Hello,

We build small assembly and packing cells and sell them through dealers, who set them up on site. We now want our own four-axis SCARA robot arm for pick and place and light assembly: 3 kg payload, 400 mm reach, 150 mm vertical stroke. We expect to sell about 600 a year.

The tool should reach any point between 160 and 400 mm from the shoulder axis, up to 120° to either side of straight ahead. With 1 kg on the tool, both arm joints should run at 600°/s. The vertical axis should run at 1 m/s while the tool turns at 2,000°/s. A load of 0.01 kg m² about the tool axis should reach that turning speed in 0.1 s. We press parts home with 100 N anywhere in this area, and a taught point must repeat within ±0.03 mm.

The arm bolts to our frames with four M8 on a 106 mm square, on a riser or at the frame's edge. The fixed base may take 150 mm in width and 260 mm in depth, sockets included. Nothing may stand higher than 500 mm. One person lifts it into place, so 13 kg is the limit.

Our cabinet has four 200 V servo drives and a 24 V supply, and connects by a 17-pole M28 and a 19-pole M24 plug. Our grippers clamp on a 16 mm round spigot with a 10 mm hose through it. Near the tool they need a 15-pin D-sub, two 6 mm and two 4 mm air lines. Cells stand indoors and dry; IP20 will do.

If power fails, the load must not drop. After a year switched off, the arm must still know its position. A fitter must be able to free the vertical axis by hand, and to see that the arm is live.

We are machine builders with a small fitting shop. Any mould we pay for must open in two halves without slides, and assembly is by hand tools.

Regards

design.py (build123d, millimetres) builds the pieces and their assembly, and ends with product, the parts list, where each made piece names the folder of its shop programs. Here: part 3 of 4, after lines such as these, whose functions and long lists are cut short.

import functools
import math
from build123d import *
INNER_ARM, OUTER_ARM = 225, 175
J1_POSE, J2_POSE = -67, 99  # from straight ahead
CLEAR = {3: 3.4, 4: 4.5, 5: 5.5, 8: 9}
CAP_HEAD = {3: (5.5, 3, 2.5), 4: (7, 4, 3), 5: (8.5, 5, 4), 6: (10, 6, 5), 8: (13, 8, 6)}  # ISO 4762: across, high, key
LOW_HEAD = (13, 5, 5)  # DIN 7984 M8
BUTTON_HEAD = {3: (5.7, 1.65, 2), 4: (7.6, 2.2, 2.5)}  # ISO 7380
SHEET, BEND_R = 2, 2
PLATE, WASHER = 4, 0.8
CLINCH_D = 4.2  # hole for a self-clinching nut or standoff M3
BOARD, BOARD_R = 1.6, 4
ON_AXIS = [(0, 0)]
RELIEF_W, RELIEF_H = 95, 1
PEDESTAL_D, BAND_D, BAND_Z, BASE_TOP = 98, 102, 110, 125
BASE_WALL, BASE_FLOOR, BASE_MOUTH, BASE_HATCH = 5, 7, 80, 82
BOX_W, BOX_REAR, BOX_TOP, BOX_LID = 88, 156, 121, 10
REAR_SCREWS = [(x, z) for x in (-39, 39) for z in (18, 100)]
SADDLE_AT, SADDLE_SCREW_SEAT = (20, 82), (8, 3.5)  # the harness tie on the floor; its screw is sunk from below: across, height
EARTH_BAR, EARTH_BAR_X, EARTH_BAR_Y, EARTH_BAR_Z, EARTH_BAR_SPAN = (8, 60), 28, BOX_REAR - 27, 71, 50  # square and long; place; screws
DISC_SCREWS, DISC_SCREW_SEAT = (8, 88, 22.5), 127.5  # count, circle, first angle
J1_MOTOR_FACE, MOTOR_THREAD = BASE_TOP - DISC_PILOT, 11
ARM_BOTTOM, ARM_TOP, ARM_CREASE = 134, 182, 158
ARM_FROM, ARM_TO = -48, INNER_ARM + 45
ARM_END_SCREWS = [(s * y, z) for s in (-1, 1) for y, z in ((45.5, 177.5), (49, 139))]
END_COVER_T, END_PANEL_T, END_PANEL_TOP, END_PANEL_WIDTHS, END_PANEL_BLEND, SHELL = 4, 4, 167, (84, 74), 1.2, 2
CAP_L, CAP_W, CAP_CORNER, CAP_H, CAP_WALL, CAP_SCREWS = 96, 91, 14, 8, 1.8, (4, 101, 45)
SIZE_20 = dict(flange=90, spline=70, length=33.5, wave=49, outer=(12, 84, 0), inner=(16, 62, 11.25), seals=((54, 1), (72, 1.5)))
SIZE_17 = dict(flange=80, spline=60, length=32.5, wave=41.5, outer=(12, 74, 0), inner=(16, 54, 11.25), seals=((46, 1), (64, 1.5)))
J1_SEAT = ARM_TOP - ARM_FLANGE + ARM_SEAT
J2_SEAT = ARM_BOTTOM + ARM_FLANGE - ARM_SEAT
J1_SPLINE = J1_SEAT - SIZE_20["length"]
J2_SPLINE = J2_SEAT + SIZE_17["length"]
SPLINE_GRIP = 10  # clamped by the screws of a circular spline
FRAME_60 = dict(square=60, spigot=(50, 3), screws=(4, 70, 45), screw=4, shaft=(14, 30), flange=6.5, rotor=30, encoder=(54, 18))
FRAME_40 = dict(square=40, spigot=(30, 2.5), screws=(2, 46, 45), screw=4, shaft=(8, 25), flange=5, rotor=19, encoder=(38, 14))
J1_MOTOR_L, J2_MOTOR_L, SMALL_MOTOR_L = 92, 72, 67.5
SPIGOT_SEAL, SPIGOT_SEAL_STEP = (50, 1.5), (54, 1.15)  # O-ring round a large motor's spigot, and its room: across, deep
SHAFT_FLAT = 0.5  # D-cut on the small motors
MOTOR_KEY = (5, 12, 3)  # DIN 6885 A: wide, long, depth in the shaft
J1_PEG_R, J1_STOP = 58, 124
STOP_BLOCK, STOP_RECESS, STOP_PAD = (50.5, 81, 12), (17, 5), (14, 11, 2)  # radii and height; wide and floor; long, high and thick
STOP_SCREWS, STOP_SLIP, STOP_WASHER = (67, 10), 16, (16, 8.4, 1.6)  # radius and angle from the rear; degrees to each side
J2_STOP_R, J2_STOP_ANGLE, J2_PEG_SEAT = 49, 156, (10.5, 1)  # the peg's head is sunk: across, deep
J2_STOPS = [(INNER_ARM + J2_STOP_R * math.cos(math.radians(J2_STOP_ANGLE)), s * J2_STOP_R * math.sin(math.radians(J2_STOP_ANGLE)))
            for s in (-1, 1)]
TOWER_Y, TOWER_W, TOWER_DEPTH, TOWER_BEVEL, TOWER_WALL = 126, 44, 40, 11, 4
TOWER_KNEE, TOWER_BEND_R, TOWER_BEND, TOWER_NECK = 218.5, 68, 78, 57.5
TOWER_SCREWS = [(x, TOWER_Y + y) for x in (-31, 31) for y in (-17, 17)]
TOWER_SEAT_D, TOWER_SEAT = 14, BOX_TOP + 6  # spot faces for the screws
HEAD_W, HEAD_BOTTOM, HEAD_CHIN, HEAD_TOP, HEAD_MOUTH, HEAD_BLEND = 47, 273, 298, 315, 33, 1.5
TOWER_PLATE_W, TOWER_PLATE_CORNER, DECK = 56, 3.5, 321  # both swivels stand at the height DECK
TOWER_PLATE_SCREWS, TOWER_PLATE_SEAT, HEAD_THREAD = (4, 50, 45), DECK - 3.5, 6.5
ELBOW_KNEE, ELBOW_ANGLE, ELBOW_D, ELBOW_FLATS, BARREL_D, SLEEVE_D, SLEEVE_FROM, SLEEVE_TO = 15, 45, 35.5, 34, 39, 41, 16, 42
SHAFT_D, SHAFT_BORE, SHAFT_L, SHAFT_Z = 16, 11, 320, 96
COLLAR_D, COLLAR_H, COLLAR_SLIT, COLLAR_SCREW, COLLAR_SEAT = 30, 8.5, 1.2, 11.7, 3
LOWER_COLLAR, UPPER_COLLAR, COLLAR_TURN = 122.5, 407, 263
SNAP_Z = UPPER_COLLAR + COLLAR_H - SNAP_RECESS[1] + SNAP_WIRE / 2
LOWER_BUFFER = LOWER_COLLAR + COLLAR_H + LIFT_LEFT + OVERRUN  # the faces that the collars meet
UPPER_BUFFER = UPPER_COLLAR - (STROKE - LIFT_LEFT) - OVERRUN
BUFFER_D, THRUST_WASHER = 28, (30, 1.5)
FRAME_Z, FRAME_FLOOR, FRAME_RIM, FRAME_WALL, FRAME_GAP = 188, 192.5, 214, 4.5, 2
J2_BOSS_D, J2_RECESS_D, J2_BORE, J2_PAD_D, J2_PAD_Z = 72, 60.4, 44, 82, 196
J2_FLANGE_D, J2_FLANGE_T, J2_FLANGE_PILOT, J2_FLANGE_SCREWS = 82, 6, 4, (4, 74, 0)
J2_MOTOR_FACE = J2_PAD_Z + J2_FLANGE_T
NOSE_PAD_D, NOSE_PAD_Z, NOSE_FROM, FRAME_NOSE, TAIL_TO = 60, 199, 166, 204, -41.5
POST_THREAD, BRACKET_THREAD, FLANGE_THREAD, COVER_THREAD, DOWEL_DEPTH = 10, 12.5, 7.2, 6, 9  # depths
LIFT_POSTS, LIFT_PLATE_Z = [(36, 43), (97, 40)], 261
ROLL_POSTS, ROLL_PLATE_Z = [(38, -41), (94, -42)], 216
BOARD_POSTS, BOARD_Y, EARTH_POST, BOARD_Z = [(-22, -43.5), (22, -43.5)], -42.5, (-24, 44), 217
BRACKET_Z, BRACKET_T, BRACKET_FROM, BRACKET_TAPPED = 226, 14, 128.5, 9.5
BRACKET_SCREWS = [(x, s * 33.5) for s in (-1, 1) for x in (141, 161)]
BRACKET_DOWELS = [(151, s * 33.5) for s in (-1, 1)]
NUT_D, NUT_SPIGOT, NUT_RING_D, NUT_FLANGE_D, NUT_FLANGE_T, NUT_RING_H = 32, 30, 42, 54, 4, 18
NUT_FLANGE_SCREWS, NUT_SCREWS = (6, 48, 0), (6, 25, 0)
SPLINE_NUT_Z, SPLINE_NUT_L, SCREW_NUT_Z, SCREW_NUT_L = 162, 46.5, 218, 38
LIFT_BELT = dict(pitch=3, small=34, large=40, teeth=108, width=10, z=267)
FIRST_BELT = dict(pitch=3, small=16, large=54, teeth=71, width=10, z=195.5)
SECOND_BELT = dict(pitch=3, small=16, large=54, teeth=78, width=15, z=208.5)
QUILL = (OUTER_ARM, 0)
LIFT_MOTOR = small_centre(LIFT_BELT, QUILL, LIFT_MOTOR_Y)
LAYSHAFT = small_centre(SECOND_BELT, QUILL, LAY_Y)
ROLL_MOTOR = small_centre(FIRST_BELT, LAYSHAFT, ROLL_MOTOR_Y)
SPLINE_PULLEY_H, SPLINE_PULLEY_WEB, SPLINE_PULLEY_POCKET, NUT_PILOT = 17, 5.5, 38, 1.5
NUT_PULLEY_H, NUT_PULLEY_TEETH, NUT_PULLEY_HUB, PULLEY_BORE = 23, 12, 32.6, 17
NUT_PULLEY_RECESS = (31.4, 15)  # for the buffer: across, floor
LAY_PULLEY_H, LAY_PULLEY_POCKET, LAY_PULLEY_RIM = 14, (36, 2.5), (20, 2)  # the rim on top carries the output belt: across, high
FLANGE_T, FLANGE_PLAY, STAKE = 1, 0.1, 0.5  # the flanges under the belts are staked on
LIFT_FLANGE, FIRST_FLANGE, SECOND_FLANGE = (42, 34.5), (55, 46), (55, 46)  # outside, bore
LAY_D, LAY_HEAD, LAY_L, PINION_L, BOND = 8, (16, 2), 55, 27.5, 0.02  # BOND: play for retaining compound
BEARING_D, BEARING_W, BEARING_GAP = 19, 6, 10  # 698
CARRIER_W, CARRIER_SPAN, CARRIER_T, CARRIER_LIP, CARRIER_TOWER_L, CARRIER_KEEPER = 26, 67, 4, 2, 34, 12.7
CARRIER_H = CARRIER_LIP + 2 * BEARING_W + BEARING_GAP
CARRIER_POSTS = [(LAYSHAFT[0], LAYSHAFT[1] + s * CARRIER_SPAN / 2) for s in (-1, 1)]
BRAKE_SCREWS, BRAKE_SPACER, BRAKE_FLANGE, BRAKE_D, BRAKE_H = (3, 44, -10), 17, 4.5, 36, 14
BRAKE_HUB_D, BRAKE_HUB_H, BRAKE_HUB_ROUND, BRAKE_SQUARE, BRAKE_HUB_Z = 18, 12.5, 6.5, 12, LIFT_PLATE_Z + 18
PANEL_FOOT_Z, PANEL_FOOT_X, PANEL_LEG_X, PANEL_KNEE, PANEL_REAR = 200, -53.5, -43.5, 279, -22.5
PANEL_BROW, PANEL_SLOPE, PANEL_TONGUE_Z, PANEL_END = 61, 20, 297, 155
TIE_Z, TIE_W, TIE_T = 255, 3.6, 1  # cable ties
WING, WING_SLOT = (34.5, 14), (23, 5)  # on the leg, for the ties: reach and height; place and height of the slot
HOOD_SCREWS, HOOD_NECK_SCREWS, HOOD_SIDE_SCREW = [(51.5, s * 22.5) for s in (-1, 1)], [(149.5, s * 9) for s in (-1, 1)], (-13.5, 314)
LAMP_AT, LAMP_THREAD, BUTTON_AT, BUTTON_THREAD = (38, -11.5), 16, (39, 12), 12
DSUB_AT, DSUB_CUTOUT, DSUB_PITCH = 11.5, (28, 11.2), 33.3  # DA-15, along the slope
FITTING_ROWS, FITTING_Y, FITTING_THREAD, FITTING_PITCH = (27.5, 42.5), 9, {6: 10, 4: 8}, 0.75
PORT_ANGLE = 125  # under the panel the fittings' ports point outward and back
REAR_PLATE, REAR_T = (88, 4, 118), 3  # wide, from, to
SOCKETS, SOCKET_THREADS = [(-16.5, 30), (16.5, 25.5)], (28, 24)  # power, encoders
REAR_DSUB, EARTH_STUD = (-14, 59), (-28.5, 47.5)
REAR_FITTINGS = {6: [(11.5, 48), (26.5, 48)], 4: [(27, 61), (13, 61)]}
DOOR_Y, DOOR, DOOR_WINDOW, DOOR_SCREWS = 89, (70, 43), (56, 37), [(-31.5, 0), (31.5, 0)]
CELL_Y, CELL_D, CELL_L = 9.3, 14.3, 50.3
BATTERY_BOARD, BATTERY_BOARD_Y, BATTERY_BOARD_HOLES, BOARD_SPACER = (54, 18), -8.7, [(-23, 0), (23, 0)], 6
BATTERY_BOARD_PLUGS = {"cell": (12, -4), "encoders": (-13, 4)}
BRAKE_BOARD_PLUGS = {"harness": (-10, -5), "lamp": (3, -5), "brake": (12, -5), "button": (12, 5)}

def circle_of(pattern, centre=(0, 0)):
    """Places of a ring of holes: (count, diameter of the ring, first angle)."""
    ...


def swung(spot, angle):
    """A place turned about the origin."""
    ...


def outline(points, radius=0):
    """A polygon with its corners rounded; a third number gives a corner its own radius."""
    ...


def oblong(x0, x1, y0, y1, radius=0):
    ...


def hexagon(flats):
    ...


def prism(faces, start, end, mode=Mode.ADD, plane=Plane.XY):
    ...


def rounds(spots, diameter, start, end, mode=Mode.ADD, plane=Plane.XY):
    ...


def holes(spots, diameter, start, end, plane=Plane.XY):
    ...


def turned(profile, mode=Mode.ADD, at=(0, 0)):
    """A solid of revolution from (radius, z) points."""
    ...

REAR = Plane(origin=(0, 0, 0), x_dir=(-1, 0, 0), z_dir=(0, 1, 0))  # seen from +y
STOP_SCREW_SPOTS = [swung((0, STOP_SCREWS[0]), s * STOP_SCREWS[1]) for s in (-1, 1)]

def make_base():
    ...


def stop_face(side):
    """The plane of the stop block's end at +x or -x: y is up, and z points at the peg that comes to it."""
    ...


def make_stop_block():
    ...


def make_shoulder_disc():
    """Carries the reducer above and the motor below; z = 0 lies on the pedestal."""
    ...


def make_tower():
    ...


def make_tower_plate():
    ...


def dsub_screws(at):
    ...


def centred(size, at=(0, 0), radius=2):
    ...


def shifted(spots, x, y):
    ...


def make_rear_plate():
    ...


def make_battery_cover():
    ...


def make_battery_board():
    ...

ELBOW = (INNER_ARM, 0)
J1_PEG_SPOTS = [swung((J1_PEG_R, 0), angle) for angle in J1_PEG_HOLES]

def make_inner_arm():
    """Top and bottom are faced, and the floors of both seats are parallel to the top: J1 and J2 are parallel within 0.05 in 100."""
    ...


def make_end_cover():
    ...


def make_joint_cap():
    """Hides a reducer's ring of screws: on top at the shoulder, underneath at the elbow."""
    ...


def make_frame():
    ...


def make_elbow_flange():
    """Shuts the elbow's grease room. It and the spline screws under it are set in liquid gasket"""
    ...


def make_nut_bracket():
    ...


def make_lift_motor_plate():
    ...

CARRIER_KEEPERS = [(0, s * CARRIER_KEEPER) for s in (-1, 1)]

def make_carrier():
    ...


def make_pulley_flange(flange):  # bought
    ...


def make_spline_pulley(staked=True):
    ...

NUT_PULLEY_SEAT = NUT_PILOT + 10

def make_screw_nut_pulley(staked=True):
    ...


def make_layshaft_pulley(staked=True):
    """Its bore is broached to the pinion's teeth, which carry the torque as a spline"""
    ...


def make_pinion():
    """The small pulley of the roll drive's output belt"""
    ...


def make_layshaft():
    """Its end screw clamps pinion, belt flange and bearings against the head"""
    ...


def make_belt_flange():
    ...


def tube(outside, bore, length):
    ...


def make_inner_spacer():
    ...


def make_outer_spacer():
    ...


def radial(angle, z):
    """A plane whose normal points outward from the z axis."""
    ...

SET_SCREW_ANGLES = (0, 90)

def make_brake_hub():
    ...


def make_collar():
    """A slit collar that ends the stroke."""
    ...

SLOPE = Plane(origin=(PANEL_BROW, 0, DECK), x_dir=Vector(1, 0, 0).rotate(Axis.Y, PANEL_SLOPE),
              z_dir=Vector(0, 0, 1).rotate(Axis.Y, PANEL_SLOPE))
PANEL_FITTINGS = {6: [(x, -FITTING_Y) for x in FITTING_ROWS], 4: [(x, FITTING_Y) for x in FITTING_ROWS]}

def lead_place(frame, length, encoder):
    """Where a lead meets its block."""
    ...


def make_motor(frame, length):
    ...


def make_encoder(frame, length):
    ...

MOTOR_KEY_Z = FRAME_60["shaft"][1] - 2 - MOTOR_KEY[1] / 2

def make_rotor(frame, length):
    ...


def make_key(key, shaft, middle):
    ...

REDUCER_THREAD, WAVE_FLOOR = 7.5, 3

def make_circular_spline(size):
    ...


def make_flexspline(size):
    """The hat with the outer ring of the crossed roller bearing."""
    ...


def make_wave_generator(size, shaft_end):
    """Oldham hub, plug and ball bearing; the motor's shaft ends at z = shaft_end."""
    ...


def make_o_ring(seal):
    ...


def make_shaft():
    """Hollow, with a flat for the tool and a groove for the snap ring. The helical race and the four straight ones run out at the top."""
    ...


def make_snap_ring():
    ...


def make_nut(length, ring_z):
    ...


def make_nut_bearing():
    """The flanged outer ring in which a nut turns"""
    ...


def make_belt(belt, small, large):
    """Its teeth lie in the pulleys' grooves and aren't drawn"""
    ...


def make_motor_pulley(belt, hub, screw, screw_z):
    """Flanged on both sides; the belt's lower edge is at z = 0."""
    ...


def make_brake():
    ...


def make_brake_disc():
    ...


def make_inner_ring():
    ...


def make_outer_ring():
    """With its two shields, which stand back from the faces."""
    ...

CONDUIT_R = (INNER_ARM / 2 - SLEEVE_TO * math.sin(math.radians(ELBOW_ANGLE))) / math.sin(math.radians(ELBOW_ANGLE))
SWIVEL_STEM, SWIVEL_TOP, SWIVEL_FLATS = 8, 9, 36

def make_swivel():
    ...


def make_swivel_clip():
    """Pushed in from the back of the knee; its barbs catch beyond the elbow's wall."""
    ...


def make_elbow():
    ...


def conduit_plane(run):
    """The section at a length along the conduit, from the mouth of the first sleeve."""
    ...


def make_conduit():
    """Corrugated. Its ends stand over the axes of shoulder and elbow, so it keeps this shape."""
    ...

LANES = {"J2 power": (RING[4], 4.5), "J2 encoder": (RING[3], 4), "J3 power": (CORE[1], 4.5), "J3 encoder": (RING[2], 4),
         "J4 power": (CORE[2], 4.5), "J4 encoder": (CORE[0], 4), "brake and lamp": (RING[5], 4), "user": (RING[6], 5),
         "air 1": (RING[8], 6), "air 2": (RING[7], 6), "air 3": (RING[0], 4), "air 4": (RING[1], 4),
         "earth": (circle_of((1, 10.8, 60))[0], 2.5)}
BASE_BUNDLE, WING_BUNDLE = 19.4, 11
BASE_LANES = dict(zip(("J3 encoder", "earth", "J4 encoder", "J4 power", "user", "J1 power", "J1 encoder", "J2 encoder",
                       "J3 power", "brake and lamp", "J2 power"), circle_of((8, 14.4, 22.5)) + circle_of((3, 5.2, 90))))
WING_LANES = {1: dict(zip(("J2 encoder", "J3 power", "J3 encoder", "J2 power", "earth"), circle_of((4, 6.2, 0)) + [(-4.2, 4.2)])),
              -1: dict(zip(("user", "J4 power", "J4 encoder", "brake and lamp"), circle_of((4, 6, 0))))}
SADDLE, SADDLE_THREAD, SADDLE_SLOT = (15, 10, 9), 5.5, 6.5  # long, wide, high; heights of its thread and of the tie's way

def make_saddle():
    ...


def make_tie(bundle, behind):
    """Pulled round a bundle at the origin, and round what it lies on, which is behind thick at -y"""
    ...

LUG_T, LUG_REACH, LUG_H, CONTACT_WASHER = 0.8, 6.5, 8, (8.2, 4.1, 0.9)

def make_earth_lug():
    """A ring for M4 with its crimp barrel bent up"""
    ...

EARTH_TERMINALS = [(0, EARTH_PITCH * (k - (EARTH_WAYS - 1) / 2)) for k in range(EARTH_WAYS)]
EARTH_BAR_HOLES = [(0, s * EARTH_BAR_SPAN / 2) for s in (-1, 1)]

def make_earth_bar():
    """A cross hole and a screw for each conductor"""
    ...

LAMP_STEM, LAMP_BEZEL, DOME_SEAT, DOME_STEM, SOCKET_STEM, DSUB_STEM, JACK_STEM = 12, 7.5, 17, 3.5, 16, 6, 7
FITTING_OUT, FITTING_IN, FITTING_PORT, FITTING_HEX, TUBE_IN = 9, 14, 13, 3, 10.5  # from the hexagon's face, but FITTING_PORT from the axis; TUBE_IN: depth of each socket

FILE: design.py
def make_lamp():
    with BuildPart() as lamp:
        turned([(0, -LAMP_STEM), (LAMP_THREAD / 2, -LAMP_STEM), (LAMP_THREAD / 2, 0), (10.3, 0), (10.3, LAMP_BEZEL, 0.8),
                (DOME_SEAT / 2, LAMP_BEZEL), (DOME_SEAT / 2, 3), (0, 3)])
    return lamp.part


def make_lamp_dome():
    with BuildPart() as dome:
        turned([(6.5, -DOME_STEM), (DOME_SEAT / 2, -DOME_STEM), (DOME_SEAT / 2, 0), (9.3, 0), (9.3, 10.5, 9), (0, 10.5), (0, 8.8),
                (6.5, 8.8, 6)])
        for angle in range(0, 61, 12):  # the rings of the lens
            with Locations((0, 0, 1.5 + 9 * math.sin(math.radians(angle)))):
                Torus(0.3 + 9 * math.cos(math.radians(angle)), 0.2, mode=Mode.SUBTRACT)
    return dome.part


def make_button():
    with BuildPart() as button:
        turned([(0, -LAMP_STEM), (BUTTON_THREAD / 2, -LAMP_STEM), (BUTTON_THREAD / 2, 0), (7, 0), (7, 2.5), (5.5, 3), (5.5, 7), (0, 7)])
    return button.part


def make_button_cap():
    with BuildPart() as cap:
        turned([(0, 0), (4.8, 0), (4.8, 3.5, 1), (0, 3.5)])
    return cap.part


def make_dsub():
    """A DA-15 socket, long side along x."""
    shell = lambda inset: outline([(-12.3 + inset, 4 - inset), (12.3 - inset, 4 - inset), (11 - inset, -4 + inset),
                                   (-11 + inset, -4 + inset)], 2.4 - inset)
    with BuildPart() as socket:
        prism(centred((39.2, 12.5), radius=1), 0, 1)
        prism(shell(0), 1, 7)
        prism(centred((27.5, 10.7)), 0, -DSUB_STEM)
        holes([(2.77 * (k - 3.5), 1.42) for k in range(8)] + [(2.77 * (k - 3), -1.42) for k in range(7)], 1.2, 7, 3)
        holes(dsub_screws((0, 0)), 3.1, 0, 1)
    return socket.part


def make_jack_screw():
    with BuildPart() as screw:
        prism(hexagon(4.8), 0, 5.5)
        rounds(ON_AXIS, 3, 0, -JACK_STEM)
        holes(ON_AXIS, 2.5, 5.5, 1.5)
    return screw.part


def inner_port(tube_d, angled):
    """The mouth of a bulkhead union's inner end; z points out of it."""
    if angled:
        return Plane(origin=(FITTING_PORT, 0, -FITTING_HEX - FITTING_THREAD[tube_d] / 2), x_dir=(0, 1, 0), z_dir=(1, 0, 0))
    return Plane(origin=(0, 0, -FITTING_IN), x_dir=(1, 0, 0), z_dir=(0, 0, -1))


def make_fitting(tube_d, angled):
    """A bulkhead union, push-in at both ends. It goes in from inside up to its hexagon, at z = 0, and takes its nut outside."""
    r, port, way = FITTING_THREAD[tube_d] / 2, inner_port(tube_d, angled), tube_d - 2
    knee = port.origin.Z
    with BuildPart() as fitting:
        turned([(0, knee), (r - 0.3, knee), (r - 0.3, 0), (r, 0), (r, FITTING_OUT - 2), (r - 0.4, FITTING_OUT - 1.5), (r - 0.4, FITTING_OUT),
                (0, FITTING_OUT)])
        prism(hexagon(2 * r + 2), 0, -FITTING_HEX)
        if angled:
            with Locations((0, 0, knee)):
                Sphere(r - 0.1)
            rounds(ON_AXIS, 2 * r - 0.8, 0, -FITTING_PORT, plane=port)
            holes(ON_AXIS, way - 0.2, 0, -FITTING_PORT, port)
        holes(ON_AXIS, way, FITTING_OUT, knee - angled * way / 2)
        for mouth in (Plane.XY.offset(FITTING_OUT), port):  # for the tube, and for the release ring with its barb
            for diameter, start, end in ((tube_d, 0, TUBE_IN), (tube_d + 1.3, 0, 3), (tube_d + 2.1, 2.95, 4.8)):
                holes(ON_AXIS, diameter, -start, -end, mouth)
    return fitting.part


def make_release_ring(tube_d):
    r = tube_d / 2
    with BuildPart() as ring:
        turned([(r, -4), (r + 0.6, -4), (r + 1, -3), (r + 0.6, -3), (r + 0.6, 0.8), (r + 1.5, 0.8), (r + 1.5, 2.2, 0.5), (r, 2.2)])
    return ring.part


def make_socket(size, contacts, pin):
    """contacts: how many stand in the outer and in the inner ring, round the one in the middle"""
    r = size / 2
    with BuildPart() as socket:
        turned([(0, -SOCKET_STEM), (r, -SOCKET_STEM), (r, 0), (r + 3, 0), (r + 3, 3), (r, 3), (r, 18), (r - 1.5, 18), (r - 1.5, 6), (0, 6)])
        rounds(circle_of((contacts[0], 0.64 * size, 0)) + circle_of((contacts[1], 0.32 * size, 15)) + ON_AXIS, pin, 6, 14)
        prism(oblong(-1, 1, r - 2.5, r - 1), 6, 17)  # key
    return socket.part


def make_nut_hex(thread, flats, high):
    with BuildPart() as nut:
        prism(hexagon(flats), 0, high)
        holes(ON_AXIS, thread, 0, high)
    return nut.part


def make_clinch_nut():
    with BuildPart() as nut:
        turned([(1.5, -0.9), (CLINCH_D / 2, -0.9), (CLINCH_D / 2, 0), (3.15, 0), (3.15, 1.5), (1.5, 1.5)])
    return nut.part


def make_cell():
    with BuildPart() as cell:
        turned([(0, 0), (CELL_D / 2, 0, 0.5), (CELL_D / 2, CELL_L - 1.2, 0.5), (2.5, CELL_L - 1.2), (2.5, CELL_L), (0, CELL_L)])
    return cell.part


CLIP_AXIS = 9

def make_cell_clip():
    with BuildPart() as clip:
        prism(centred((24, 16)), 0, 1.5)
        rounds([(0, CLIP_AXIS)], CELL_D + 2.4, -8, 8, plane=Plane.YZ)
        holes([(0, CLIP_AXIS)], CELL_D, -9, 9, Plane.YZ)
        prism(centred((20, 20)), CLIP_AXIS + 2.5, 20, Mode.SUBTRACT)
    return clip.part


def make_hatch_plug():
    r = BASE_HATCH / 2 - 0.05
    with BuildPart() as plug:
        turned([(0, -0.9), (r + 3, -0.9), (r + 3, 0), (r, 0), (r, 7.7), (r + 0.6, 8.2), (r - 0.4, 10), (r - 1.4, 10), (r - 1.4, 0.6),
                (0, 0.6)])
    return plug.part


# Bought: screws, with the bearing face at z = 0 and the shank toward -z


def shank(size, length):
    return [(0, -length), (0.38 * size, -length), (size / 2, 0.12 * size - length), (size / 2, 0)]


@functools.cache
def cap_screw(size, length, head=None):
    across, high, key = head or CAP_HEAD[size]
    with BuildPart() as screw:
        turned([*shank(size, length), (across / 2, 0), (across / 2, 0.9 * high), (0.45 * across, high), (0, high)])
        prism(hexagon(key), high, 0.45 * high, Mode.SUBTRACT)
    return screw.part


@functools.cache
def button_screw(size, length):
    across, high, key = BUTTON_HEAD[size]
    with BuildPart() as screw:
        turned([*shank(size, length), (across / 2, 0), (across / 2, 0.15 * high), (0.38 * across, 0.72 * high, 0.3 * across),
                (0.22 * across, high), (0, high)])
        prism(hexagon(key), high, 0.3 * high, Mode.SUBTRACT)
    return screw.part


@functools.cache
def set_screw(size, length):
    with BuildPart() as screw:
        turned([*shank(size, length), (0, 0)])
        prism(hexagon(size / 2), 0, -0.45 * size, Mode.SUBTRACT)
    return screw.part


def make_stop_bolt(size, length, across, high):
    """A socket screw with a urethane head"""
    with BuildPart() as bolt:
        turned([*shank(size, length), (across / 2, 0), (across / 2, high, 1), (0, high)])
        prism(hexagon(CAP_HEAD[size][2]), high, high - 3, Mode.SUBTRACT)
    return bolt.part


def make_stop_pad():
    with BuildPart() as pad:
        prism(centred(STOP_PAD[:2], radius=1), 0, STOP_PAD[2])
    return pad.part


def make_pin(diameter, length):
    with BuildPart() as pin:
        turned([(0, 0), (diameter / 2 - 0.4, 0), (diameter / 2, 0.4), (diameter / 2, length - 0.4), (diameter / 2 - 0.4, length),
                (0, length)])
    return pin.part


PANEL_POST_L = PANEL_TONGUE_Z - SHEET - BRACKET_Z - BRACKET_T


def make_panel_post():
    with BuildPart() as post:
        prism(hexagon(7), 0, PANEL_POST_L)
        rounds(ON_AXIS, 4, 0, -8)
        holes(ON_AXIS, 4, PANEL_POST_L, PANEL_POST_L - 10)
    return post.part


# Where things stand

FLIP = Rot(180, 0, 0)
INNER = Rot(0, 0, J1_POSE - 90)
OUTER = INNER * Pos(*ELBOW) * Rot(0, 0, J2_POSE)
BACK = REAR.offset(BOX_REAR).location
BATTERY_DOOR = BACK * Pos(0, DOOR_Y, REAR_T)
BATTERY_BOARD_AT = BATTERY_DOOR * Pos(0, BATTERY_BOARD_Y, SHEET - BOARD_SPACER) * FLIP
BRAKE_BOARD_AT = OUTER * Pos(0, BOARD_Y, BOARD_Z)
ON_SLOPE = OUTER * SLOPE.location
J1_MOTOR_AT = Pos(0, 0, J1_MOTOR_FACE)
J2_MOTOR_AT = OUTER * Pos(0, 0, J2_MOTOR_FACE) * Rot(0, 0, 180) * FLIP
J3_MOTOR_AT = OUTER * Pos(*LIFT_MOTOR, LIFT_PLATE_Z) * Rot(0, 0, 90)
J4_MOTOR_AT = OUTER * Pos(*ROLL_MOTOR, ROLL_PLATE_Z + PLATE) * Rot(0, 0, -90) * FLIP
J1_WAVE, J2_WAVE = J1_SPLINE - J1_MOTOR_FACE, J2_MOTOR_FACE - J2_SPLINE  # from the motor's flange
AT_QUILL, AT_LAYSHAFT = OUTER * Pos(*QUILL), OUTER * Pos(*LAYSHAFT)
AT_LIFT_MOTOR, AT_ROLL_MOTOR = OUTER * Pos(*LIFT_MOTOR), OUTER * Pos(*ROLL_MOTOR)
ARM_ENDS = [INNER * Plane(origin=(x, 0, 0), x_dir=(0, s, 0), z_dir=(s, 0, 0)).location for x, s in ((ARM_TO, 1), (ARM_FROM, -1))]
CAPS = [INNER * Pos(0, 0, ARM_TOP), INNER * Pos(*ELBOW, ARM_BOTTOM) * FLIP]
COLLARS = [AT_QUILL * Pos(0, 0, z) * Rot(0, 0, COLLAR_TURN) for z in (LOWER_COLLAR, UPPER_COLLAR)]
DSUBS = [ON_SLOPE * Pos(DSUB_AT, 0) * Rot(0, 0, 90), BACK * Pos(*REAR_DSUB, REAR_T)]
# Air fittings by their tube: two angled ones in the hood, then two straight ones in the rear plate
FITTINGS = {d: [ON_SLOPE * Pos(x, y, -SHEET) * Rot(0, 0, math.copysign(PORT_ANGLE, y)) for x, y in PANEL_FITTINGS[d]]
            + [BACK * Pos(*p) * Rot(0, 0, 30) for p in REAR_FITTINGS[d]] for d in FITTING_THREAD}
PORTS = {d: [at * inner_port(d, k < 2).location for k, at in enumerate(FITTINGS[d])] for d in FITTINGS}
BULKHEADS = SHEET, SHEET, REAR_T, REAR_T  # the wall at each fitting of a size
SOCKETS_AT = [BACK * Pos(*spot, REAR_T) for spot in SOCKETS]
ELBOWS = [INNER * Pos(x, 0, DECK) * Rot(0, 0, turn) for x, turn in ((0, 0), (INNER_ARM, 180))]
BASE_TIE = Pos(*SADDLE_AT, BASE_FLOOR + SADDLE[2] + BASE_BUNDLE / 2) * Rot(90, 0, 0)
WING_TIE = (PANEL_LEG_X + SHEET + WING_BUNDLE / 2, WING[0] - WING_BUNDLE / 2)  # the middle of the bundle at +y
WING_TIES = [OUTER * Pos(WING_TIE[0], s * WING_TIE[1], TIE_Z) * Rot(0, 0, -90) * Rot(0, 90 - 90 * s, 0) for s in (1, -1)]
HOOD_SIDES = [OUTER * Pos(HOOD_SIDE_SCREW[0], 0, HOOD_SIDE_SCREW[1]) * Rot(-90 * s, 0, 0) for s in (-1, 1)]
TAIL = OUTER * Plane.YZ.offset(PANEL_LEG_X).location  # on the panel's leg; z points into the hood
# Earth lugs, each on a terminal of its own: the rear plate's stud, and a screw on the frame
LUGS = [BACK * Pos(*EARTH_STUD) * Rot(0, 0, 25) * FLIP, OUTER * Pos(*EARTH_POST, BOARD_Z) * Rot(0, 0, -150)]
EARTH_BAR_AT = REAR.offset(EARTH_BAR_Y).location * Pos(-EARTH_BAR_X, EARTH_BAR_Z)
STOP_PADS = [stop_face(s).location * Pos(s * (J1_PEG_R + 2), BOX_TOP + STOP_BLOCK[2] - STOP_PAD[1] / 2) for s in (-1, 1)]
NUT_RING_UNDER = NUT_RING_H - NUT_FLANGE_T
SPLINE_RING_AT, SCREW_RING_AT = NOSE_PAD_Z - NUT_RING_UNDER, BRACKET_Z + BRACKET_T - NUT_RING_UNDER
SPLINE_PULLEY_Z, NUT_PULLEY_Z = SPLINE_NUT_Z + SPLINE_NUT_L - NUT_PILOT, SCREW_NUT_Z + SCREW_NUT_L - NUT_PILOT
LAY_PULLEY_Z = FIRST_BELT["z"] - 0.5 - FLANGE_T
PINION_Z = LAY_PULLEY_Z + LAY_PULLEY_POCKET[1]
BEARING_ZS = [BRACKET_Z + CARRIER_LIP + k * (BEARING_W + BEARING_GAP) for k in (0, 1)]
BRAKE_Z = LIFT_PLATE_Z + PLATE + BRAKE_SPACER
BUFFER_SEAT, THRUST_WASHER_Z = NUT_PULLEY_Z + NUT_PULLEY_RECESS[1], UPPER_BUFFER - THRUST_WASHER[1]
SLOTTED = [(CARRIER_POSTS, BRACKET_Z + CARRIER_T), (ROLL_POSTS, ROLL_PLATE_Z + PLATE), (LIFT_POSTS, LIFT_PLATE_Z + PLATE)]
ROLL_HUB, ROLL_SET_SCREW, LIFT_SET_SCREW = 7, 15, 5  # on the motor pulleys


def placed(part, frame, spots, z, down=False):
    """Copies at spots; down turns them over, so that a screw goes in from below."""
    return [frame * Pos(x, y, z) * (FLIP if down else Location()) * part for x, y in spots]


def set_screws(frame, z, size, length):
    """The first bears on the shaft's flat."""
    tips = FRAME_40["shaft"][0] / 2 - SHAFT_FLAT, FRAME_40["shaft"][0] / 2
    return [frame * radial(angle, z).offset(tip + length).location * set_screw(size, length) for angle, tip in zip(SET_SCREW_ANGLES, tips)]


def point(frame, x, y, z):
    return [round(v, 2) for v in (frame * Pos(x, y, z)).position]


def way(frame, x, y, z):
    return [round(v, 4) for v in ((frame * Pos(x, y, z)).position - frame.position).normalized()]


def station(body, frame, at, heading):
    return [body, point(frame, *at), way(frame, *heading)]


# The harness: thirteen lines side by side from the connector box, through tower and conduit, into the hood.
# Nothing grips it between the tie on the base's floor and those on the panel's leg, and it lies untwisted when the arm is straight:
# the 264 degrees of J1 and J2 spread over 780 mm of torsion-rated cable, 338 degrees a metre, and a bight in the base gives it length.
# From the base's tie to the rear plate it is 210 mm long, with a service loop, so that the plate is wired 120 mm off the box.
# From the base's lid to the hood it runs greased in a braided sleeve, which isn't drawn

WORLD = Location()
UP, DOWN, AHEAD = (0, 0, 1), (0, 0, -1), (0, -1, 0)
SLACK_R, SLACK_Z = 27, 89  # the bight: its radius at the tie, and the height of its run under the lid
COIL_R, COIL_PITCH, COIL_Y, SERVICE_TRAVEL = 23, 22, 90, 120  # the service loop: one turn that steps aside
EARTH_CORE = 1.8  # of a motor's cable


def trunk():
    """The middle of the harness: body, frame, place and heading."""
    stations = [("base", WORLD, (0, TOWER_Y, z), UP) for z in (BOX_TOP - BOX_LID + 2, BOX_TOP + 12, TOWER_KNEE)]
    for k in (1, 2, 3):
        a = math.radians(TOWER_BEND * k / 3)
        stations.append(("base", WORLD, (0, TOWER_Y - TOWER_BEND_R * (1 - math.cos(a)), TOWER_KNEE + TOWER_BEND_R * math.sin(a)),
                         (0, -math.sin(a), math.cos(a))))
    stations.append(("base", WORLD, (0, 30, 290), AHEAD))
    arc, deck = CONDUIT_R * math.radians(2 * ELBOW_ANGLE), INNER * Pos(0, 0, DECK)
    stations += [("conduit", deck, (0, 0, z), UP) for z in (-1, 4)]
    for run in (11 - SLEEVE_TO, 0, *[arc * k / 4 for k in (1, 2, 3)], arc, arc + SLEEVE_TO - 11):
        stations.append(("conduit", deck, tuple(conduit_plane(run).origin), tuple(conduit_plane(run).z_dir)))
    return stations + [("conduit", deck, (INNER_ARM, 0, z), DOWN) for z in (4, 2 - SWIVEL_STEM)]


def strand(x, y):
    """One line of the harness, which leaves the swivel in the hood at x, y, and winds evenly with the twist of the pose."""
    middle = [(body, Vector(point(frame, *at)), Vector(way(frame, *heading))) for body, frame, at, heading in reversed(trunk())]
    twist = (J2_POSE - J1_POSE) / sum((a[1] - b[1]).length for a, b in zip(middle, middle[1:]))
    offset, stations = Vector(point(OUTER, x, y, 0)) - OUTER.position, []
    for (_, before, last), (body, at, heading) in zip(middle[:1] + middle, middle):
        if last.cross(heading).length > 1e-4:
            offset = offset.rotate(Axis((0, 0, 0), last.cross(heading)), last.get_angle(heading))
        offset = offset.rotate(Axis((0, 0, 0), heading), twist * (at - before).length)
        stations.append([body, [round(v, 2) for v in at + offset], [round(v, 4) for v in heading]])
    return stations[::-1]


def motor_lead(body, at, frame, length, encoder, toward):
    """The end of a cable on a motor; toward is 1 if it comes from the flange's side."""
    x, y, z = lead_place(frame, length, encoder)
    return station(body, at, (x, y + 0.5, z + 5 * toward), (0, 0, -toward))


def harness():
    def base(x, y, z, heading):
        return station("base", WORLD, (x, y, z), heading)

    def hood(x, y, z, heading):
        return station("outer arm", OUTER, (x, y, z), heading)

    def from_socket(k, x, y):
        return station("base", BACK, (SOCKETS[k][0] + x, SOCKETS[k][1] + y, REAR_T - SOCKET_STEM), DOWN)

    def coil(lane, *quarters):
        """Places in the service loop, in quarter turns from the tie, on the way to it. One twist gives all lines one length."""
        def at(k):
            (u, v), (down, back) = swung(lane, 90 * k), swung((1, 0), 90 * k)
            return Vector(tie.X + u - COIL_PITCH * k / 4, COIL_Y + (COIL_R - v) * back, tie.Z + COIL_R - (COIL_R - v) * down)

        return [base(*at(k), at(k - 0.01) - at(k)) for k in quarters]

    def in_tie(name):
        u, v = BASE_LANES[name]
        return base(tie.X + u, tie.Y, tie.Z + v, AHEAD)

    def to_tie(name):
        """From its socket in the rear plate, round the service loop."""
        (u, v), k = BASE_LANES[name], int("encoder" in name)
        start = station("base", DSUBS[1], (0, 0, -DSUB_STEM), DOWN) if name == "user" else from_socket(k, -v, -u)
        return [start, *coil((u, v), 4, 3, 2, 1)]

    def tied(name):
        """Through the tie in the base, up the bight, along the trunk and down to the tie on a wing."""
        side = 1 if name in WING_LANES[1] else -1
        (u, v), (x, y) = BASE_LANES[name], WING_LANES[side][name]
        return [in_tie(name), base(tie.X + u, tie.Y - SLACK_R + v, (tie.Z + SLACK_Z) / 2, UP),
                base(tie.X / 4 + u, tie.Y + 16, SLACK_Z - v, (-0.3, 1, 0)), *strand(*LANES[name][0]),
                hood(WING_TIE[0] + 8 + x, side * (WING_TIE[1] - 6 + y), TIE_Z + 26, (-0.55, 0.45 * side, -1)),
                hood(WING_TIE[0] + x, side * (WING_TIE[1] + y), TIE_Z, DOWN)]

    def run(name, finish, *end):
        onward[name] = [*tied(name), *end]
        return {"d": LANES[name][1], "finish": finish, "through": to_tie(name) + onward[name]}

    def to_motor(at, frame, length, encoder):
        return motor_lead("outer arm", at, frame, length, encoder, 1)

    tie, onward = BASE_TIE.position, {}
    power, signal, along = "orange plastic", "green plastic", (1, 0, 0)
    lines = [
        run("J2 power", power, hood(-15, 36, 226, (1, 0.1, 0)), to_motor(J2_MOTOR_AT, FRAME_60, J2_MOTOR_L, False)),
        run("J2 encoder", signal, hood(-20.5, 34, 243.5, (1, 0.25, 0)), to_motor(J2_MOTOR_AT, FRAME_60, J2_MOTOR_L, True)),
        run("J3 power", power, hood(-12, 43, 237, (1, 0.1, 0)), hood(31, 33, 241, (1, -0.9, 0)),
            to_motor(J3_MOTOR_AT, FRAME_40, SMALL_MOTOR_L, False)),
        run("J3 encoder", signal, hood(-12, 43, 231, (1, 0.1, 0)), hood(28, 35.5, 229, (1, -0.6, -0.3)),
            to_motor(J3_MOTOR_AT, FRAME_40, SMALL_MOTOR_L, True)),
        run("J4 power", power, hood(-14, -39, 235, along), hood(22, -35.5, 236, (1, 0.25, 0.1)),
            to_motor(J4_MOTOR_AT, FRAME_40, SMALL_MOTOR_L, False)),
        run("J4 encoder", signal, hood(-14, -34, 233, along), hood(18, -39, 243, (1, 0, 0.5)),
            to_motor(J4_MOTOR_AT, FRAME_40, SMALL_MOTOR_L, True)),
        run("brake and lamp", "grey plastic", station("outer arm", BRAKE_BOARD_AT, (*BRAKE_BOARD_PLUGS["harness"], BOARD), DOWN)),
        run("user", "grey plastic", hood(-14, -35, 239, (1, -0.1, 0)), hood(18, -33.5, 262, (0.6, 0.15, 1)), hood(37, -9, 289, (1, 0.8, 0.45)),
            station("outer arm", DSUBS[0], (0, 0, -DSUB_STEM), (0, -0.3, 1))),
    ]
    # An air tube goes to the floor of the socket at each end. It has a service loop of its own, and bows out to its port under the panel
    for d, names, side, bows in ((6, ("air 1", "air 2"), -1, ((57, 33, 305), (69, 36, 297))),
                                 (4, ("air 3", "air 4"), 1, ((60, 30, 306), (73, 33, 301)))):
        for k, (name, (x, y, z)) in enumerate(zip(names, bows)):
            rear, front, (u, v) = PORTS[d][2 + k], PORTS[d][k], LANES[name][0]
            aside, turn, middle, r = 0.6 * rear.position.X - 11, COIL_Y + 8, SLACK_Z - 22, 3 * d + 2
            lines.append({"d": d, "finish": "blue plastic" if d == 6 else "white plastic", "through": [
                station("base", rear, (0, 0, -TUBE_IN), UP), station("base", rear, (0, 0, 2), UP),
                base(aside, turn, middle - r, AHEAD), base(aside, turn - r, middle, UP), base(aside + 3, turn, middle + r, (0.3, 1, 0)),
                *strand(u, v),
                hood(u + 19, v + side * 9, 296 - 2 * k, (1, 0.7 * side, -0.1)), hood(x, side * y, z, (1, 0, 0.15)),
                station("outer arm", front, (0, 0, 2), DOWN), station("outer arm", front, (0, 0, -TUBE_IN), DOWN)]})
    for k, (name, d, finish) in enumerate((("J1 power", 5, power), ("J1 encoder", 4, signal))):
        onward[name] = [in_tie(name), base(7 + 8 * k, 56 - 5 * k, tie.Z - 7 - k, (-0.5, -1, 0)),
                        motor_lead("base", J1_MOTOR_AT, FRAME_60, J1_MOTOR_L, k, -1)]
        lines.append({"d": d, "finish": finish, "through": to_tie(name) + onward[name]})

    def leads(finish, *through, d=2):
        return {"d": d, "finish": finish, "through": list(through)}

    def earth(*through, d=LANES["earth"][1]):
        return leads("#9acd32 plastic", *through, d=d)

    def lug(k):
        return station(("base", "outer arm")[k], LUGS[k], (LUG_REACH, 0, LUG_H), DOWN)

    def terminal(k):
        """Out of the earth bar's kth hole from below."""
        return station("base", EARTH_BAR_AT, (EARTH_BAR[0] / 2, EARTH_TERMINALS[k][1], EARTH_BAR[0] / 2), (1, 0, 0))

    def down_to_tie(k):
        return [terminal(k), base(EARTH_BAR_X - 12 - k, EARTH_BAR_Y + 4 - 1.5 * k, EARTH_BAR_Z - 26 + 5 * k, DOWN)]

    def round_to_plate(k, lane):
        """Into the service loop at its top, and on with it the other way."""
        return [terminal(k), *[[body, at, [-c for c in heading]] for body, at, heading in coil(lane, 2, 3, 4)]]

    def board(plug):
        return station("outer arm", BRAKE_BOARD_AT, (*BRAKE_BOARD_PLUGS[plug], BOARD), UP)

    def battery(plug, pin, heading):
        x, y = BATTERY_BOARD_PLUGS[plug]
        return station("base", BATTERY_BOARD_AT, (x + pin, y, BOARD), heading)

    return lines + [
        leads("yellow plastic", board("brake"), hood(14, -42, 272, (0, 0.2, 1)), hood(28, -3, 283, (0.8, 1, 0.1)),
              hood(LIFT_MOTOR[0] - BRAKE_D / 2, LIFT_MOTOR[1], BRAKE_Z + 9, along)),
        leads("red plastic", board("lamp"), hood(8, -42, 274, (0.1, 0.2, 1)), hood(32, -18, 299, (1, 1, 0.6)),
              hood(*LAMP_AT, DECK - LAMP_STEM, UP)),
        leads("black plastic", board("button"), hood(19, -40, 272, (0.1, 0.1, 1)), hood(28, -6, 288, (0.5, 1, 0.5)),
              hood(*BUTTON_AT, DECK - LAMP_STEM, UP)),
        leads("red plastic", station("base", BATTERY_DOOR, (CELL_L / 2, CELL_Y, -CLIP_AXIS), (0.3, 0, -1)),
              station("base", BATTERY_DOOR, (22, 1, -22), (-0.5, -1, 0)), battery("cell", -1, DOWN)),
        leads("black plastic", station("base", BATTERY_DOOR, (-CELL_L / 2, CELL_Y, -CLIP_AXIS - 6), (0.7, -0.2, -1)),
              station("base", BATTERY_DOOR, (-12, 2, -22), (1, -0.2, 0)), battery("cell", 1, DOWN)),
        leads("red plastic", battery("encoders", 0, UP), station("base", BACK, (33, 50, -26), (0, -1, 0)),
              station("base", BACK, (SOCKETS[1][0] + 6, SOCKETS[1][1] + 3, REAR_T - SOCKET_STEM), UP)),
        # Each motor's earth core lies in its orange cable from the plug to the base's tie, and leaves the sheath there
        *[earth(*down_to_tie(k), *onward[f"J{k + 1} power"], d=EARTH_CORE) for k in range(4)],
        earth(*down_to_tie(4), *tied("earth"), lug(1)),
        earth(*round_to_plate(5, (-4, 10.5)), base(8, EARTH_BAR_Y - 1, 46, (0.8, 1, 0.25)), lug(0)),
        earth(*round_to_plate(6, BASE_LANES["earth"]), station("base", BACK, (SOCKETS[0][0], SOCKETS[0][1] + 10, REAR_T - SOCKET_STEM), UP)),
    ]


if __name__ == "__main__":
    big_washer, small_washer = tube(12, CLEAR[4] - 0.2, 1), tube(9, CLEAR[4] - 0.2, WASHER)
    motor_key = make_key(MOTOR_KEY, FRAME_60["shaft"][0], MOTOR_KEY_Z)
    shaft_end = FRAME_60["shaft"][1]
    end_cover, joint_cap, collar, elbow, swivel, dsub = make_end_cover(), make_joint_cap(), make_collar(), make_elbow(), make_swivel(), make_dsub()
    small_motor, small_rotor, small_encoder = (make(FRAME_40, SMALL_MOTOR_L) for make in (make_motor, make_rotor, make_encoder))
    nut_bearing, jack_screw, earth_lug, clinch_nut = make_nut_bearing(), make_jack_screw(), make_earth_lug(), make_clinch_nut()
    swivel_clip, wing_tie, contact_washer = make_swivel_clip(), make_tie(WING_BUNDLE, SHEET), tube(*CONTACT_WASHER)
    fitting_nut = {d: make_nut_hex(thread, thread + 2, 3) for d, thread in FITTING_THREAD.items()}
    angled, straight = ({d: make_fitting(d, bent) for d in FITTINGS} for bent in (True, False))
    release_ring = {d: make_release_ring(d) for d in FITTINGS}
    mouths = {d: [at * Pos(0, 0, FITTING_OUT) for at in FITTINGS[d]] + PORTS[d] for d in FITTINGS}  # four outside, then four inside

    assembly = Compound(children=[
        Location() * make_base(),  # Base-1
        Pos(0, 0, RELIEF_H) * make_hatch_plug(),  # Hatch plug-1
        Pos(0, 0, BOX_TOP) * make_stop_block(),  # J1 stop block-1
        *[at * make_stop_pad() for at in STOP_PADS],  # J1 stop buffer
        *placed(tube(*STOP_WASHER), WORLD, STOP_SCREW_SPOTS, BOX_TOP + STOP_RECESS[1]),  # Stop block washer
        *placed(cap_screw(8, 16, LOW_HEAD), WORLD, STOP_SCREW_SPOTS, BOX_TOP + STOP_RECESS[1] + STOP_WASHER[2]),  # Stop block screw
        *[at * earth_lug for at in LUGS],  # Earth lug
        *[at * Pos(0, 0, LUG_T) * contact_washer for at in LUGS],  # Contact washer
        LUGS[1] * Pos(0, 0, LUG_T + CONTACT_WASHER[2]) * cap_screw(4, 8),  # Earth screw-1
        EARTH_BAR_AT * make_earth_bar(),  # Earth bar-1
        *placed(contact_washer, EARTH_BAR_AT, EARTH_BAR_HOLES, EARTH_BAR[0]),  # Contact washer
        *placed(cap_screw(4, 16), EARTH_BAR_AT, EARTH_BAR_HOLES, EARTH_BAR[0] + CONTACT_WASHER[2]),  # Earth bar screw
        Pos(*SADDLE_AT, BASE_FLOOR) * make_saddle(),  # Tie saddle-1
        Pos(*SADDLE_AT, SADDLE_SCREW_SEAT[1]) * FLIP * button_screw(4, 8),  # Saddle screw-1
        BASE_TIE * make_tie(BASE_BUNDLE, SADDLE[2] - SADDLE_SLOT - TIE_T),  # Base cable tie-1
        *[at * wing_tie for at in WING_TIES],  # Arm cable tie
        Pos(0, 0, BASE_TOP) * make_shoulder_disc(),  # Shoulder disc-1
        *placed(cap_screw(4, 10), WORLD, circle_of(DISC_SCREWS), DISC_SCREW_SEAT),  # Disc screw
        J1_MOTOR_AT * make_motor(FRAME_60, J1_MOTOR_L),  # J1 motor stator-1
        J1_MOTOR_AT * make_rotor(FRAME_60, J1_MOTOR_L),  # J1 motor rotor-1
        J1_MOTOR_AT * make_encoder(FRAME_60, J1_MOTOR_L),  # J1 encoder-1
        *placed(cap_screw(4, 16), J1_MOTOR_AT, circle_of(FRAME_60["screws"]), -FRAME_60["flange"], True),  # J1 motor screw
        *[at * Pos(0, 0, SPIGOT_SEAL_STEP[1] / 2) * make_o_ring(SPIGOT_SEAL) for at in (J1_MOTOR_AT, J2_MOTOR_AT)],  # Motor O-ring
        *[at * motor_key for at in (J1_MOTOR_AT, J2_MOTOR_AT)],  # Motor key
        *[at * Pos(0, 0, shaft_end + WAVE_FLOOR) * big_washer for at in (J1_MOTOR_AT, J2_MOTOR_AT)],  # End washer
        *[at * Pos(0, 0, shaft_end + WAVE_FLOOR + 1) * cap_screw(4, 12) for at in (J1_MOTOR_AT, J2_MOTOR_AT)],  # Wave generator screw
        J1_MOTOR_AT * Pos(0, 0, J1_WAVE) * make_wave_generator(SIZE_20, shaft_end - J1_WAVE),  # J1 wave generator-1
        Pos(0, 0, J1_SPLINE) * make_circular_spline(SIZE_20),  # J1 circular spline-1
        INNER * Pos(0, 0, J1_SPLINE) * make_flexspline(SIZE_20),  # J1 flexspline-1
        Pos(0, 0, J1_SPLINE + 0.39) * make_o_ring(SIZE_20["seals"][0]),  # J1 inner O-ring-1
        Pos(0, 0, J1_SEAT - 0.58) * make_o_ring(SIZE_20["seals"][1]),  # J1 outer O-ring-1
        *placed(cap_screw(3, 16), WORLD, circle_of(SIZE_20["inner"]), J1_SPLINE - SPLINE_GRIP, True),  # J1 spline screw
        *placed(cap_screw(3, 12), INNER, circle_of(SIZE_20["outer"]), ARM_TOP),  # J1 output screw

        BACK * make_rear_plate(),  # Rear plate-1
        *placed(button_screw(4, 10), BACK, REAR_SCREWS, REAR_T),  # Rear plate screw
        SOCKETS_AT[0] * make_socket(SOCKET_THREADS[0], (11, 5), 1.6),  # Power socket-1
        SOCKETS_AT[1] * make_socket(SOCKET_THREADS[1], (12, 6), 1),  # Encoder socket-1
        BACK * Pos(*SOCKETS[0]) * Rot(0, 0, 30) * FLIP * make_nut_hex(SOCKET_THREADS[0], 32, 4),  # Power socket nut-1
        BACK * Pos(*SOCKETS[1]) * FLIP * make_nut_hex(SOCKET_THREADS[1], 27, 4),  # Encoder socket nut-1
        *placed(make_pin(4, 12), BACK, [EARTH_STUD], REAR_T, True),  # Earth stud
        *placed(make_nut_hex(4, 7, 3.2), BACK, [EARTH_STUD], -LUG_T - CONTACT_WASHER[2], True),  # Earth nut
        BATTERY_DOOR * make_battery_cover(),  # Battery cover-1
        *placed(button_screw(3, 5), BATTERY_DOOR, DOOR_SCREWS, SHEET),  # Battery cover screw
        *placed(tube(CLINCH_D, 3, BOARD_SPACER), BATTERY_DOOR, shifted(BATTERY_BOARD_HOLES, 0, BATTERY_BOARD_Y), SHEET, True),  # Board standoff
        BATTERY_BOARD_AT * make_battery_board(),  # Battery board-1
        *placed(button_screw(3, 6), BATTERY_BOARD_AT, BATTERY_BOARD_HOLES, BOARD),  # Battery board screw
        BATTERY_DOOR * Pos(0, CELL_Y) * FLIP * make_cell_clip(),  # Cell clip-1
        BATTERY_DOOR * Pos(-CELL_L / 2, CELL_Y, -CLIP_AXIS) * Rot(0, 90, 0) * make_cell(),  # Backup cell-1

        Location() * make_tower(),  # Tower-1
        *placed(cap_screw(4, 16), WORLD, TOWER_SCREWS, TOWER_SEAT),  # Tower screw
        Pos(0, 0, HEAD_TOP) * make_tower_plate(),  # Tower plate-1
        *placed(cap_screw(3, 8), WORLD, circle_of(TOWER_PLATE_SCREWS), TOWER_PLATE_SEAT),  # Tower plate screw
        *[frame * Pos(0, 0, DECK) * swivel for frame in (WORLD, OUTER)],  # Conduit swivel
        *[at * elbow for at in ELBOWS],  # Conduit elbow
        *[at * swivel_clip for at in ELBOWS],  # Swivel clip

        INNER * Pos(0, 0, DECK) * make_conduit(),  # Conduit-1

        INNER * make_inner_arm(),  # Inner arm-1
        *[at * end_cover for at in ARM_ENDS],  # End cover
        *[screw for at in ARM_ENDS for screw in placed(button_screw(3, 8), at, ARM_END_SCREWS, SHELL)],  # End cover screw
        *[at * joint_cap for at in CAPS],  # Joint cap
        *[screw for at in CAPS for screw in placed(button_screw(3, 8), at, circle_of(CAP_SCREWS), SHELL)],  # Cap screw
        *placed(cap_screw(8, 8, LOW_HEAD), INNER, J1_PEG_SPOTS[:2], ARM_BOTTOM, True),  # J1 stop peg
        *placed(make_stop_bolt(6, 7, 13, 5), INNER, J2_STOPS, ARM_TOP),  # J2 stop buffer

        INNER * Pos(*ELBOW, J2_SPLINE) * FLIP * make_flexspline(SIZE_17),  # J2 flexspline-1
        OUTER * Pos(0, 0, J2_SPLINE) * FLIP * make_circular_spline(SIZE_17),  # J2 circular spline-1
        J2_MOTOR_AT * Pos(0, 0, J2_WAVE) * make_wave_generator(SIZE_17, shaft_end - J2_WAVE),  # J2 wave generator-1
        OUTER * Pos(0, 0, J2_SPLINE - 0.39) * make_o_ring(SIZE_17["seals"][0]),  # J2 inner O-ring-1
        OUTER * Pos(0, 0, J2_SEAT + 0.58) * make_o_ring(SIZE_17["seals"][1]),  # J2 outer O-ring-1
        *placed(cap_screw(3, 12), INNER, circle_of(SIZE_17["outer"], ELBOW), ARM_BOTTOM, True),  # J2 output screw
        *placed(cap_screw(3, 16), OUTER, circle_of(SIZE_17["inner"]), J2_SPLINE + SPLINE_GRIP),  # J2 spline screw
        OUTER * make_frame(),  # Outer arm frame-1
        *placed(cap_screw(6, 8), OUTER, [(J2_STOP_R, 0)], FRAME_Z + J2_PEG_SEAT[1], True),  # J2 stop peg
        OUTER * Pos(0, 0, J2_PAD_Z) * make_elbow_flange(),  # Elbow motor flange-1
        *placed(cap_screw(4, 12), OUTER, circle_of(J2_FLANGE_SCREWS), J2_MOTOR_FACE),  # Flange screw
        J2_MOTOR_AT * make_motor(FRAME_60, J2_MOTOR_L),  # J2 motor stator-1
        J2_MOTOR_AT * make_rotor(FRAME_60, J2_MOTOR_L),  # J2 motor rotor-1
        J2_MOTOR_AT * make_encoder(FRAME_60, J2_MOTOR_L),  # J2 encoder-1
        *placed(cap_screw(4, 12), J2_MOTOR_AT, circle_of(FRAME_60["screws"]), -FRAME_60["flange"], True),  # J2 motor screw

        AT_QUILL * Pos(0, 0, SHAFT_Z) * make_shaft(),  # Shaft-1
        *[at * collar for at in COLLARS],  # Stop collar
        AT_QUILL * Pos(0, 0, SNAP_Z) * make_snap_ring(),  # Snap ring-1
        *[at * Pos(COLLAR_SCREW, COLLAR_SEAT, COLLAR_H / 2) * Rot(-90, 0, 0) * cap_screw(3, 10) for at in COLLARS],  # Collar screw
        AT_QUILL * Pos(0, 0, SPLINE_NUT_Z) * make_nut(SPLINE_NUT_L, SPLINE_RING_AT - SPLINE_NUT_Z),  # Spline nut-1
        AT_QUILL * Pos(0, 0, SPLINE_RING_AT) * nut_bearing,  # Spline nut bearing-1
        AT_QUILL * Pos(0, 0, SCREW_NUT_Z) * make_nut(SCREW_NUT_L, SCREW_RING_AT - SCREW_NUT_Z),  # Ball screw nut-1
        AT_QUILL * Pos(0, 0, SCREW_RING_AT) * nut_bearing,  # Screw nut bearing-1
        *[screw for z in (SPLINE_RING_AT, SCREW_RING_AT)
          for screw in placed(cap_screw(3, 12), AT_QUILL, circle_of(NUT_FLANGE_SCREWS), z + NUT_RING_H)],  # Nut flange screw
        AT_QUILL * Pos(0, 0, LOWER_BUFFER) * tube(BUFFER_D, PULLEY_BORE, SPLINE_NUT_Z - LOWER_BUFFER),  # Lower buffer-1
        AT_QUILL * Pos(0, 0, BUFFER_SEAT) * tube(BUFFER_D, PULLEY_BORE, THRUST_WASHER_Z - BUFFER_SEAT),  # Upper buffer-1
        AT_QUILL * Pos(0, 0, THRUST_WASHER_Z) * tube(THRUST_WASHER[0], PULLEY_BORE, THRUST_WASHER[1]),  # Thrust washer-1
        OUTER * Pos(0, 0, BRACKET_Z) * make_nut_bracket(),  # Nut bracket-1
        *placed(make_pin(4, 16), OUTER, BRACKET_DOWELS, BRACKET_Z - DOWEL_DEPTH),  # Bracket dowel
        *placed(cap_screw(4, 25), OUTER, BRACKET_SCREWS, BRACKET_Z + BRACKET_T),  # Bracket screw

        AT_QUILL * Pos(0, 0, NUT_PULLEY_Z) * make_screw_nut_pulley(),  # Screw nut pulley-1
        AT_QUILL * Pos(0, 0, NUT_PULLEY_Z + NUT_PULLEY_TEETH - FLANGE_T) * make_pulley_flange(LIFT_FLANGE),  # Screw nut pulley flange-1
        *placed(cap_screw(3, 16), AT_QUILL, circle_of(NUT_SCREWS), NUT_PULLEY_Z + NUT_PULLEY_SEAT),  # Nut pulley screw
        OUTER * Pos(0, 0, LIFT_BELT["z"]) * make_belt(LIFT_BELT, LIFT_MOTOR, QUILL),  # Lift belt-1
        OUTER * Pos(0, 0, LIFT_PLATE_Z) * make_lift_motor_plate(),  # Lift motor plate-1
        *[washer for spots, z in SLOTTED for washer in placed(small_washer, OUTER, spots, z)],  # Slot washer
        *placed(button_screw(4, 12), OUTER, LIFT_POSTS, LIFT_PLATE_Z + PLATE + WASHER),  # Lift plate screw
        J3_MOTOR_AT * small_motor,  # J3 motor stator-1
        J3_MOTOR_AT * small_rotor,  # J3 motor rotor-1
        J3_MOTOR_AT * small_encoder,  # J3 encoder-1
        *[screw for at in (J3_MOTOR_AT, J4_MOTOR_AT)
          for screw in placed(cap_screw(4, 10), at, circle_of(FRAME_40["screws"]), -FRAME_40["flange"], True)],  # Small motor screw
        AT_LIFT_MOTOR * Pos(0, 0, LIFT_BELT["z"]) * make_motor_pulley(LIFT_BELT, 0, 4, LIFT_SET_SCREW),  # Lift motor pulley-1
        *set_screws(AT_LIFT_MOTOR, LIFT_BELT["z"] + LIFT_SET_SCREW, 4, 10),  # Lift pulley set screw
        AT_LIFT_MOTOR * Pos(0, 0, BRAKE_HUB_Z) * make_brake_hub(),  # Brake hub-1
        *set_screws(AT_LIFT_MOTOR, BRAKE_HUB_Z + BRAKE_HUB_ROUND / 2, 4, 5),  # Hub set screw
        AT_LIFT_MOTOR * Pos(0, 0, BRAKE_Z) * make_brake(),  # Lift brake-1
        AT_LIFT_MOTOR * Pos(0, 0, BRAKE_Z) * make_brake_disc(),  # Brake disc-1
        *placed(tube(5.5, 3.2, BRAKE_SPACER), AT_LIFT_MOTOR, circle_of(BRAKE_SCREWS), LIFT_PLATE_Z + PLATE),  # Brake spacer
        *placed(cap_screw(3, 25), AT_LIFT_MOTOR, circle_of(BRAKE_SCREWS), BRAKE_Z + BRAKE_FLANGE),  # Brake screw

        AT_QUILL * Pos(0, 0, SPLINE_PULLEY_Z) * make_spline_pulley(),  # Spline pulley-1
        AT_QUILL * Pos(0, 0, SPLINE_PULLEY_Z) * make_pulley_flange(SECOND_FLANGE),  # Spline pulley flange-1
        *placed(cap_screw(3, 10), AT_QUILL, circle_of(NUT_SCREWS), SPLINE_PULLEY_Z + SPLINE_PULLEY_WEB),  # Spline pulley screw
        OUTER * Pos(0, 0, SECOND_BELT["z"]) * make_belt(SECOND_BELT, LAYSHAFT, QUILL),  # Roll output belt-1
        OUTER * Pos(0, 0, FIRST_BELT["z"]) * make_belt(FIRST_BELT, ROLL_MOTOR, LAYSHAFT),  # Roll motor belt-1
        AT_LAYSHAFT * Pos(0, 0, BRACKET_Z) * make_carrier(),  # Layshaft carrier-1
        *placed(cap_screw(4, 12), OUTER, CARRIER_POSTS, BRACKET_Z + CARRIER_T + WASHER),  # Carrier screw
        *placed(button_screw(4, 8), AT_LAYSHAFT, CARRIER_KEEPERS, BRACKET_Z + CARRIER_H),  # Bearing keeper screw
        *[AT_LAYSHAFT * Pos(0, 0, z) * make_outer_ring() for z in BEARING_ZS],  # Layshaft bearing outer ring
        *[AT_LAYSHAFT * Pos(0, 0, z) * make_inner_ring() for z in BEARING_ZS],  # Layshaft bearing inner ring
        AT_LAYSHAFT * Pos(0, 0, BEARING_ZS[0] + BEARING_W) * make_outer_spacer(),  # Outer spacer-1
        AT_LAYSHAFT * Pos(0, 0, BEARING_ZS[0] + BEARING_W) * make_inner_spacer(),  # Inner spacer-1
        AT_LAYSHAFT * Pos(0, 0, PINION_Z - LAY_HEAD[1]) * make_layshaft(),  # Layshaft-1
        AT_LAYSHAFT * Pos(0, 0, PINION_Z) * make_pinion(),  # Pinion-1
        AT_LAYSHAFT * Pos(0, 0, PINION_Z + PINION_L) * make_belt_flange(),  # Belt flange-1
        AT_LAYSHAFT * Pos(0, 0, LAY_PULLEY_Z) * make_layshaft_pulley(),  # Layshaft pulley-1
        AT_LAYSHAFT * Pos(0, 0, LAY_PULLEY_Z) * make_pulley_flange(FIRST_FLANGE),  # Layshaft pulley flange-1
        AT_LAYSHAFT * Pos(0, 0, BRACKET_Z + CARRIER_H) * big_washer,  # End washer-3
        AT_LAYSHAFT * Pos(0, 0, BRACKET_Z + CARRIER_H + 1) * button_screw(4, 8),  # Layshaft screw-1
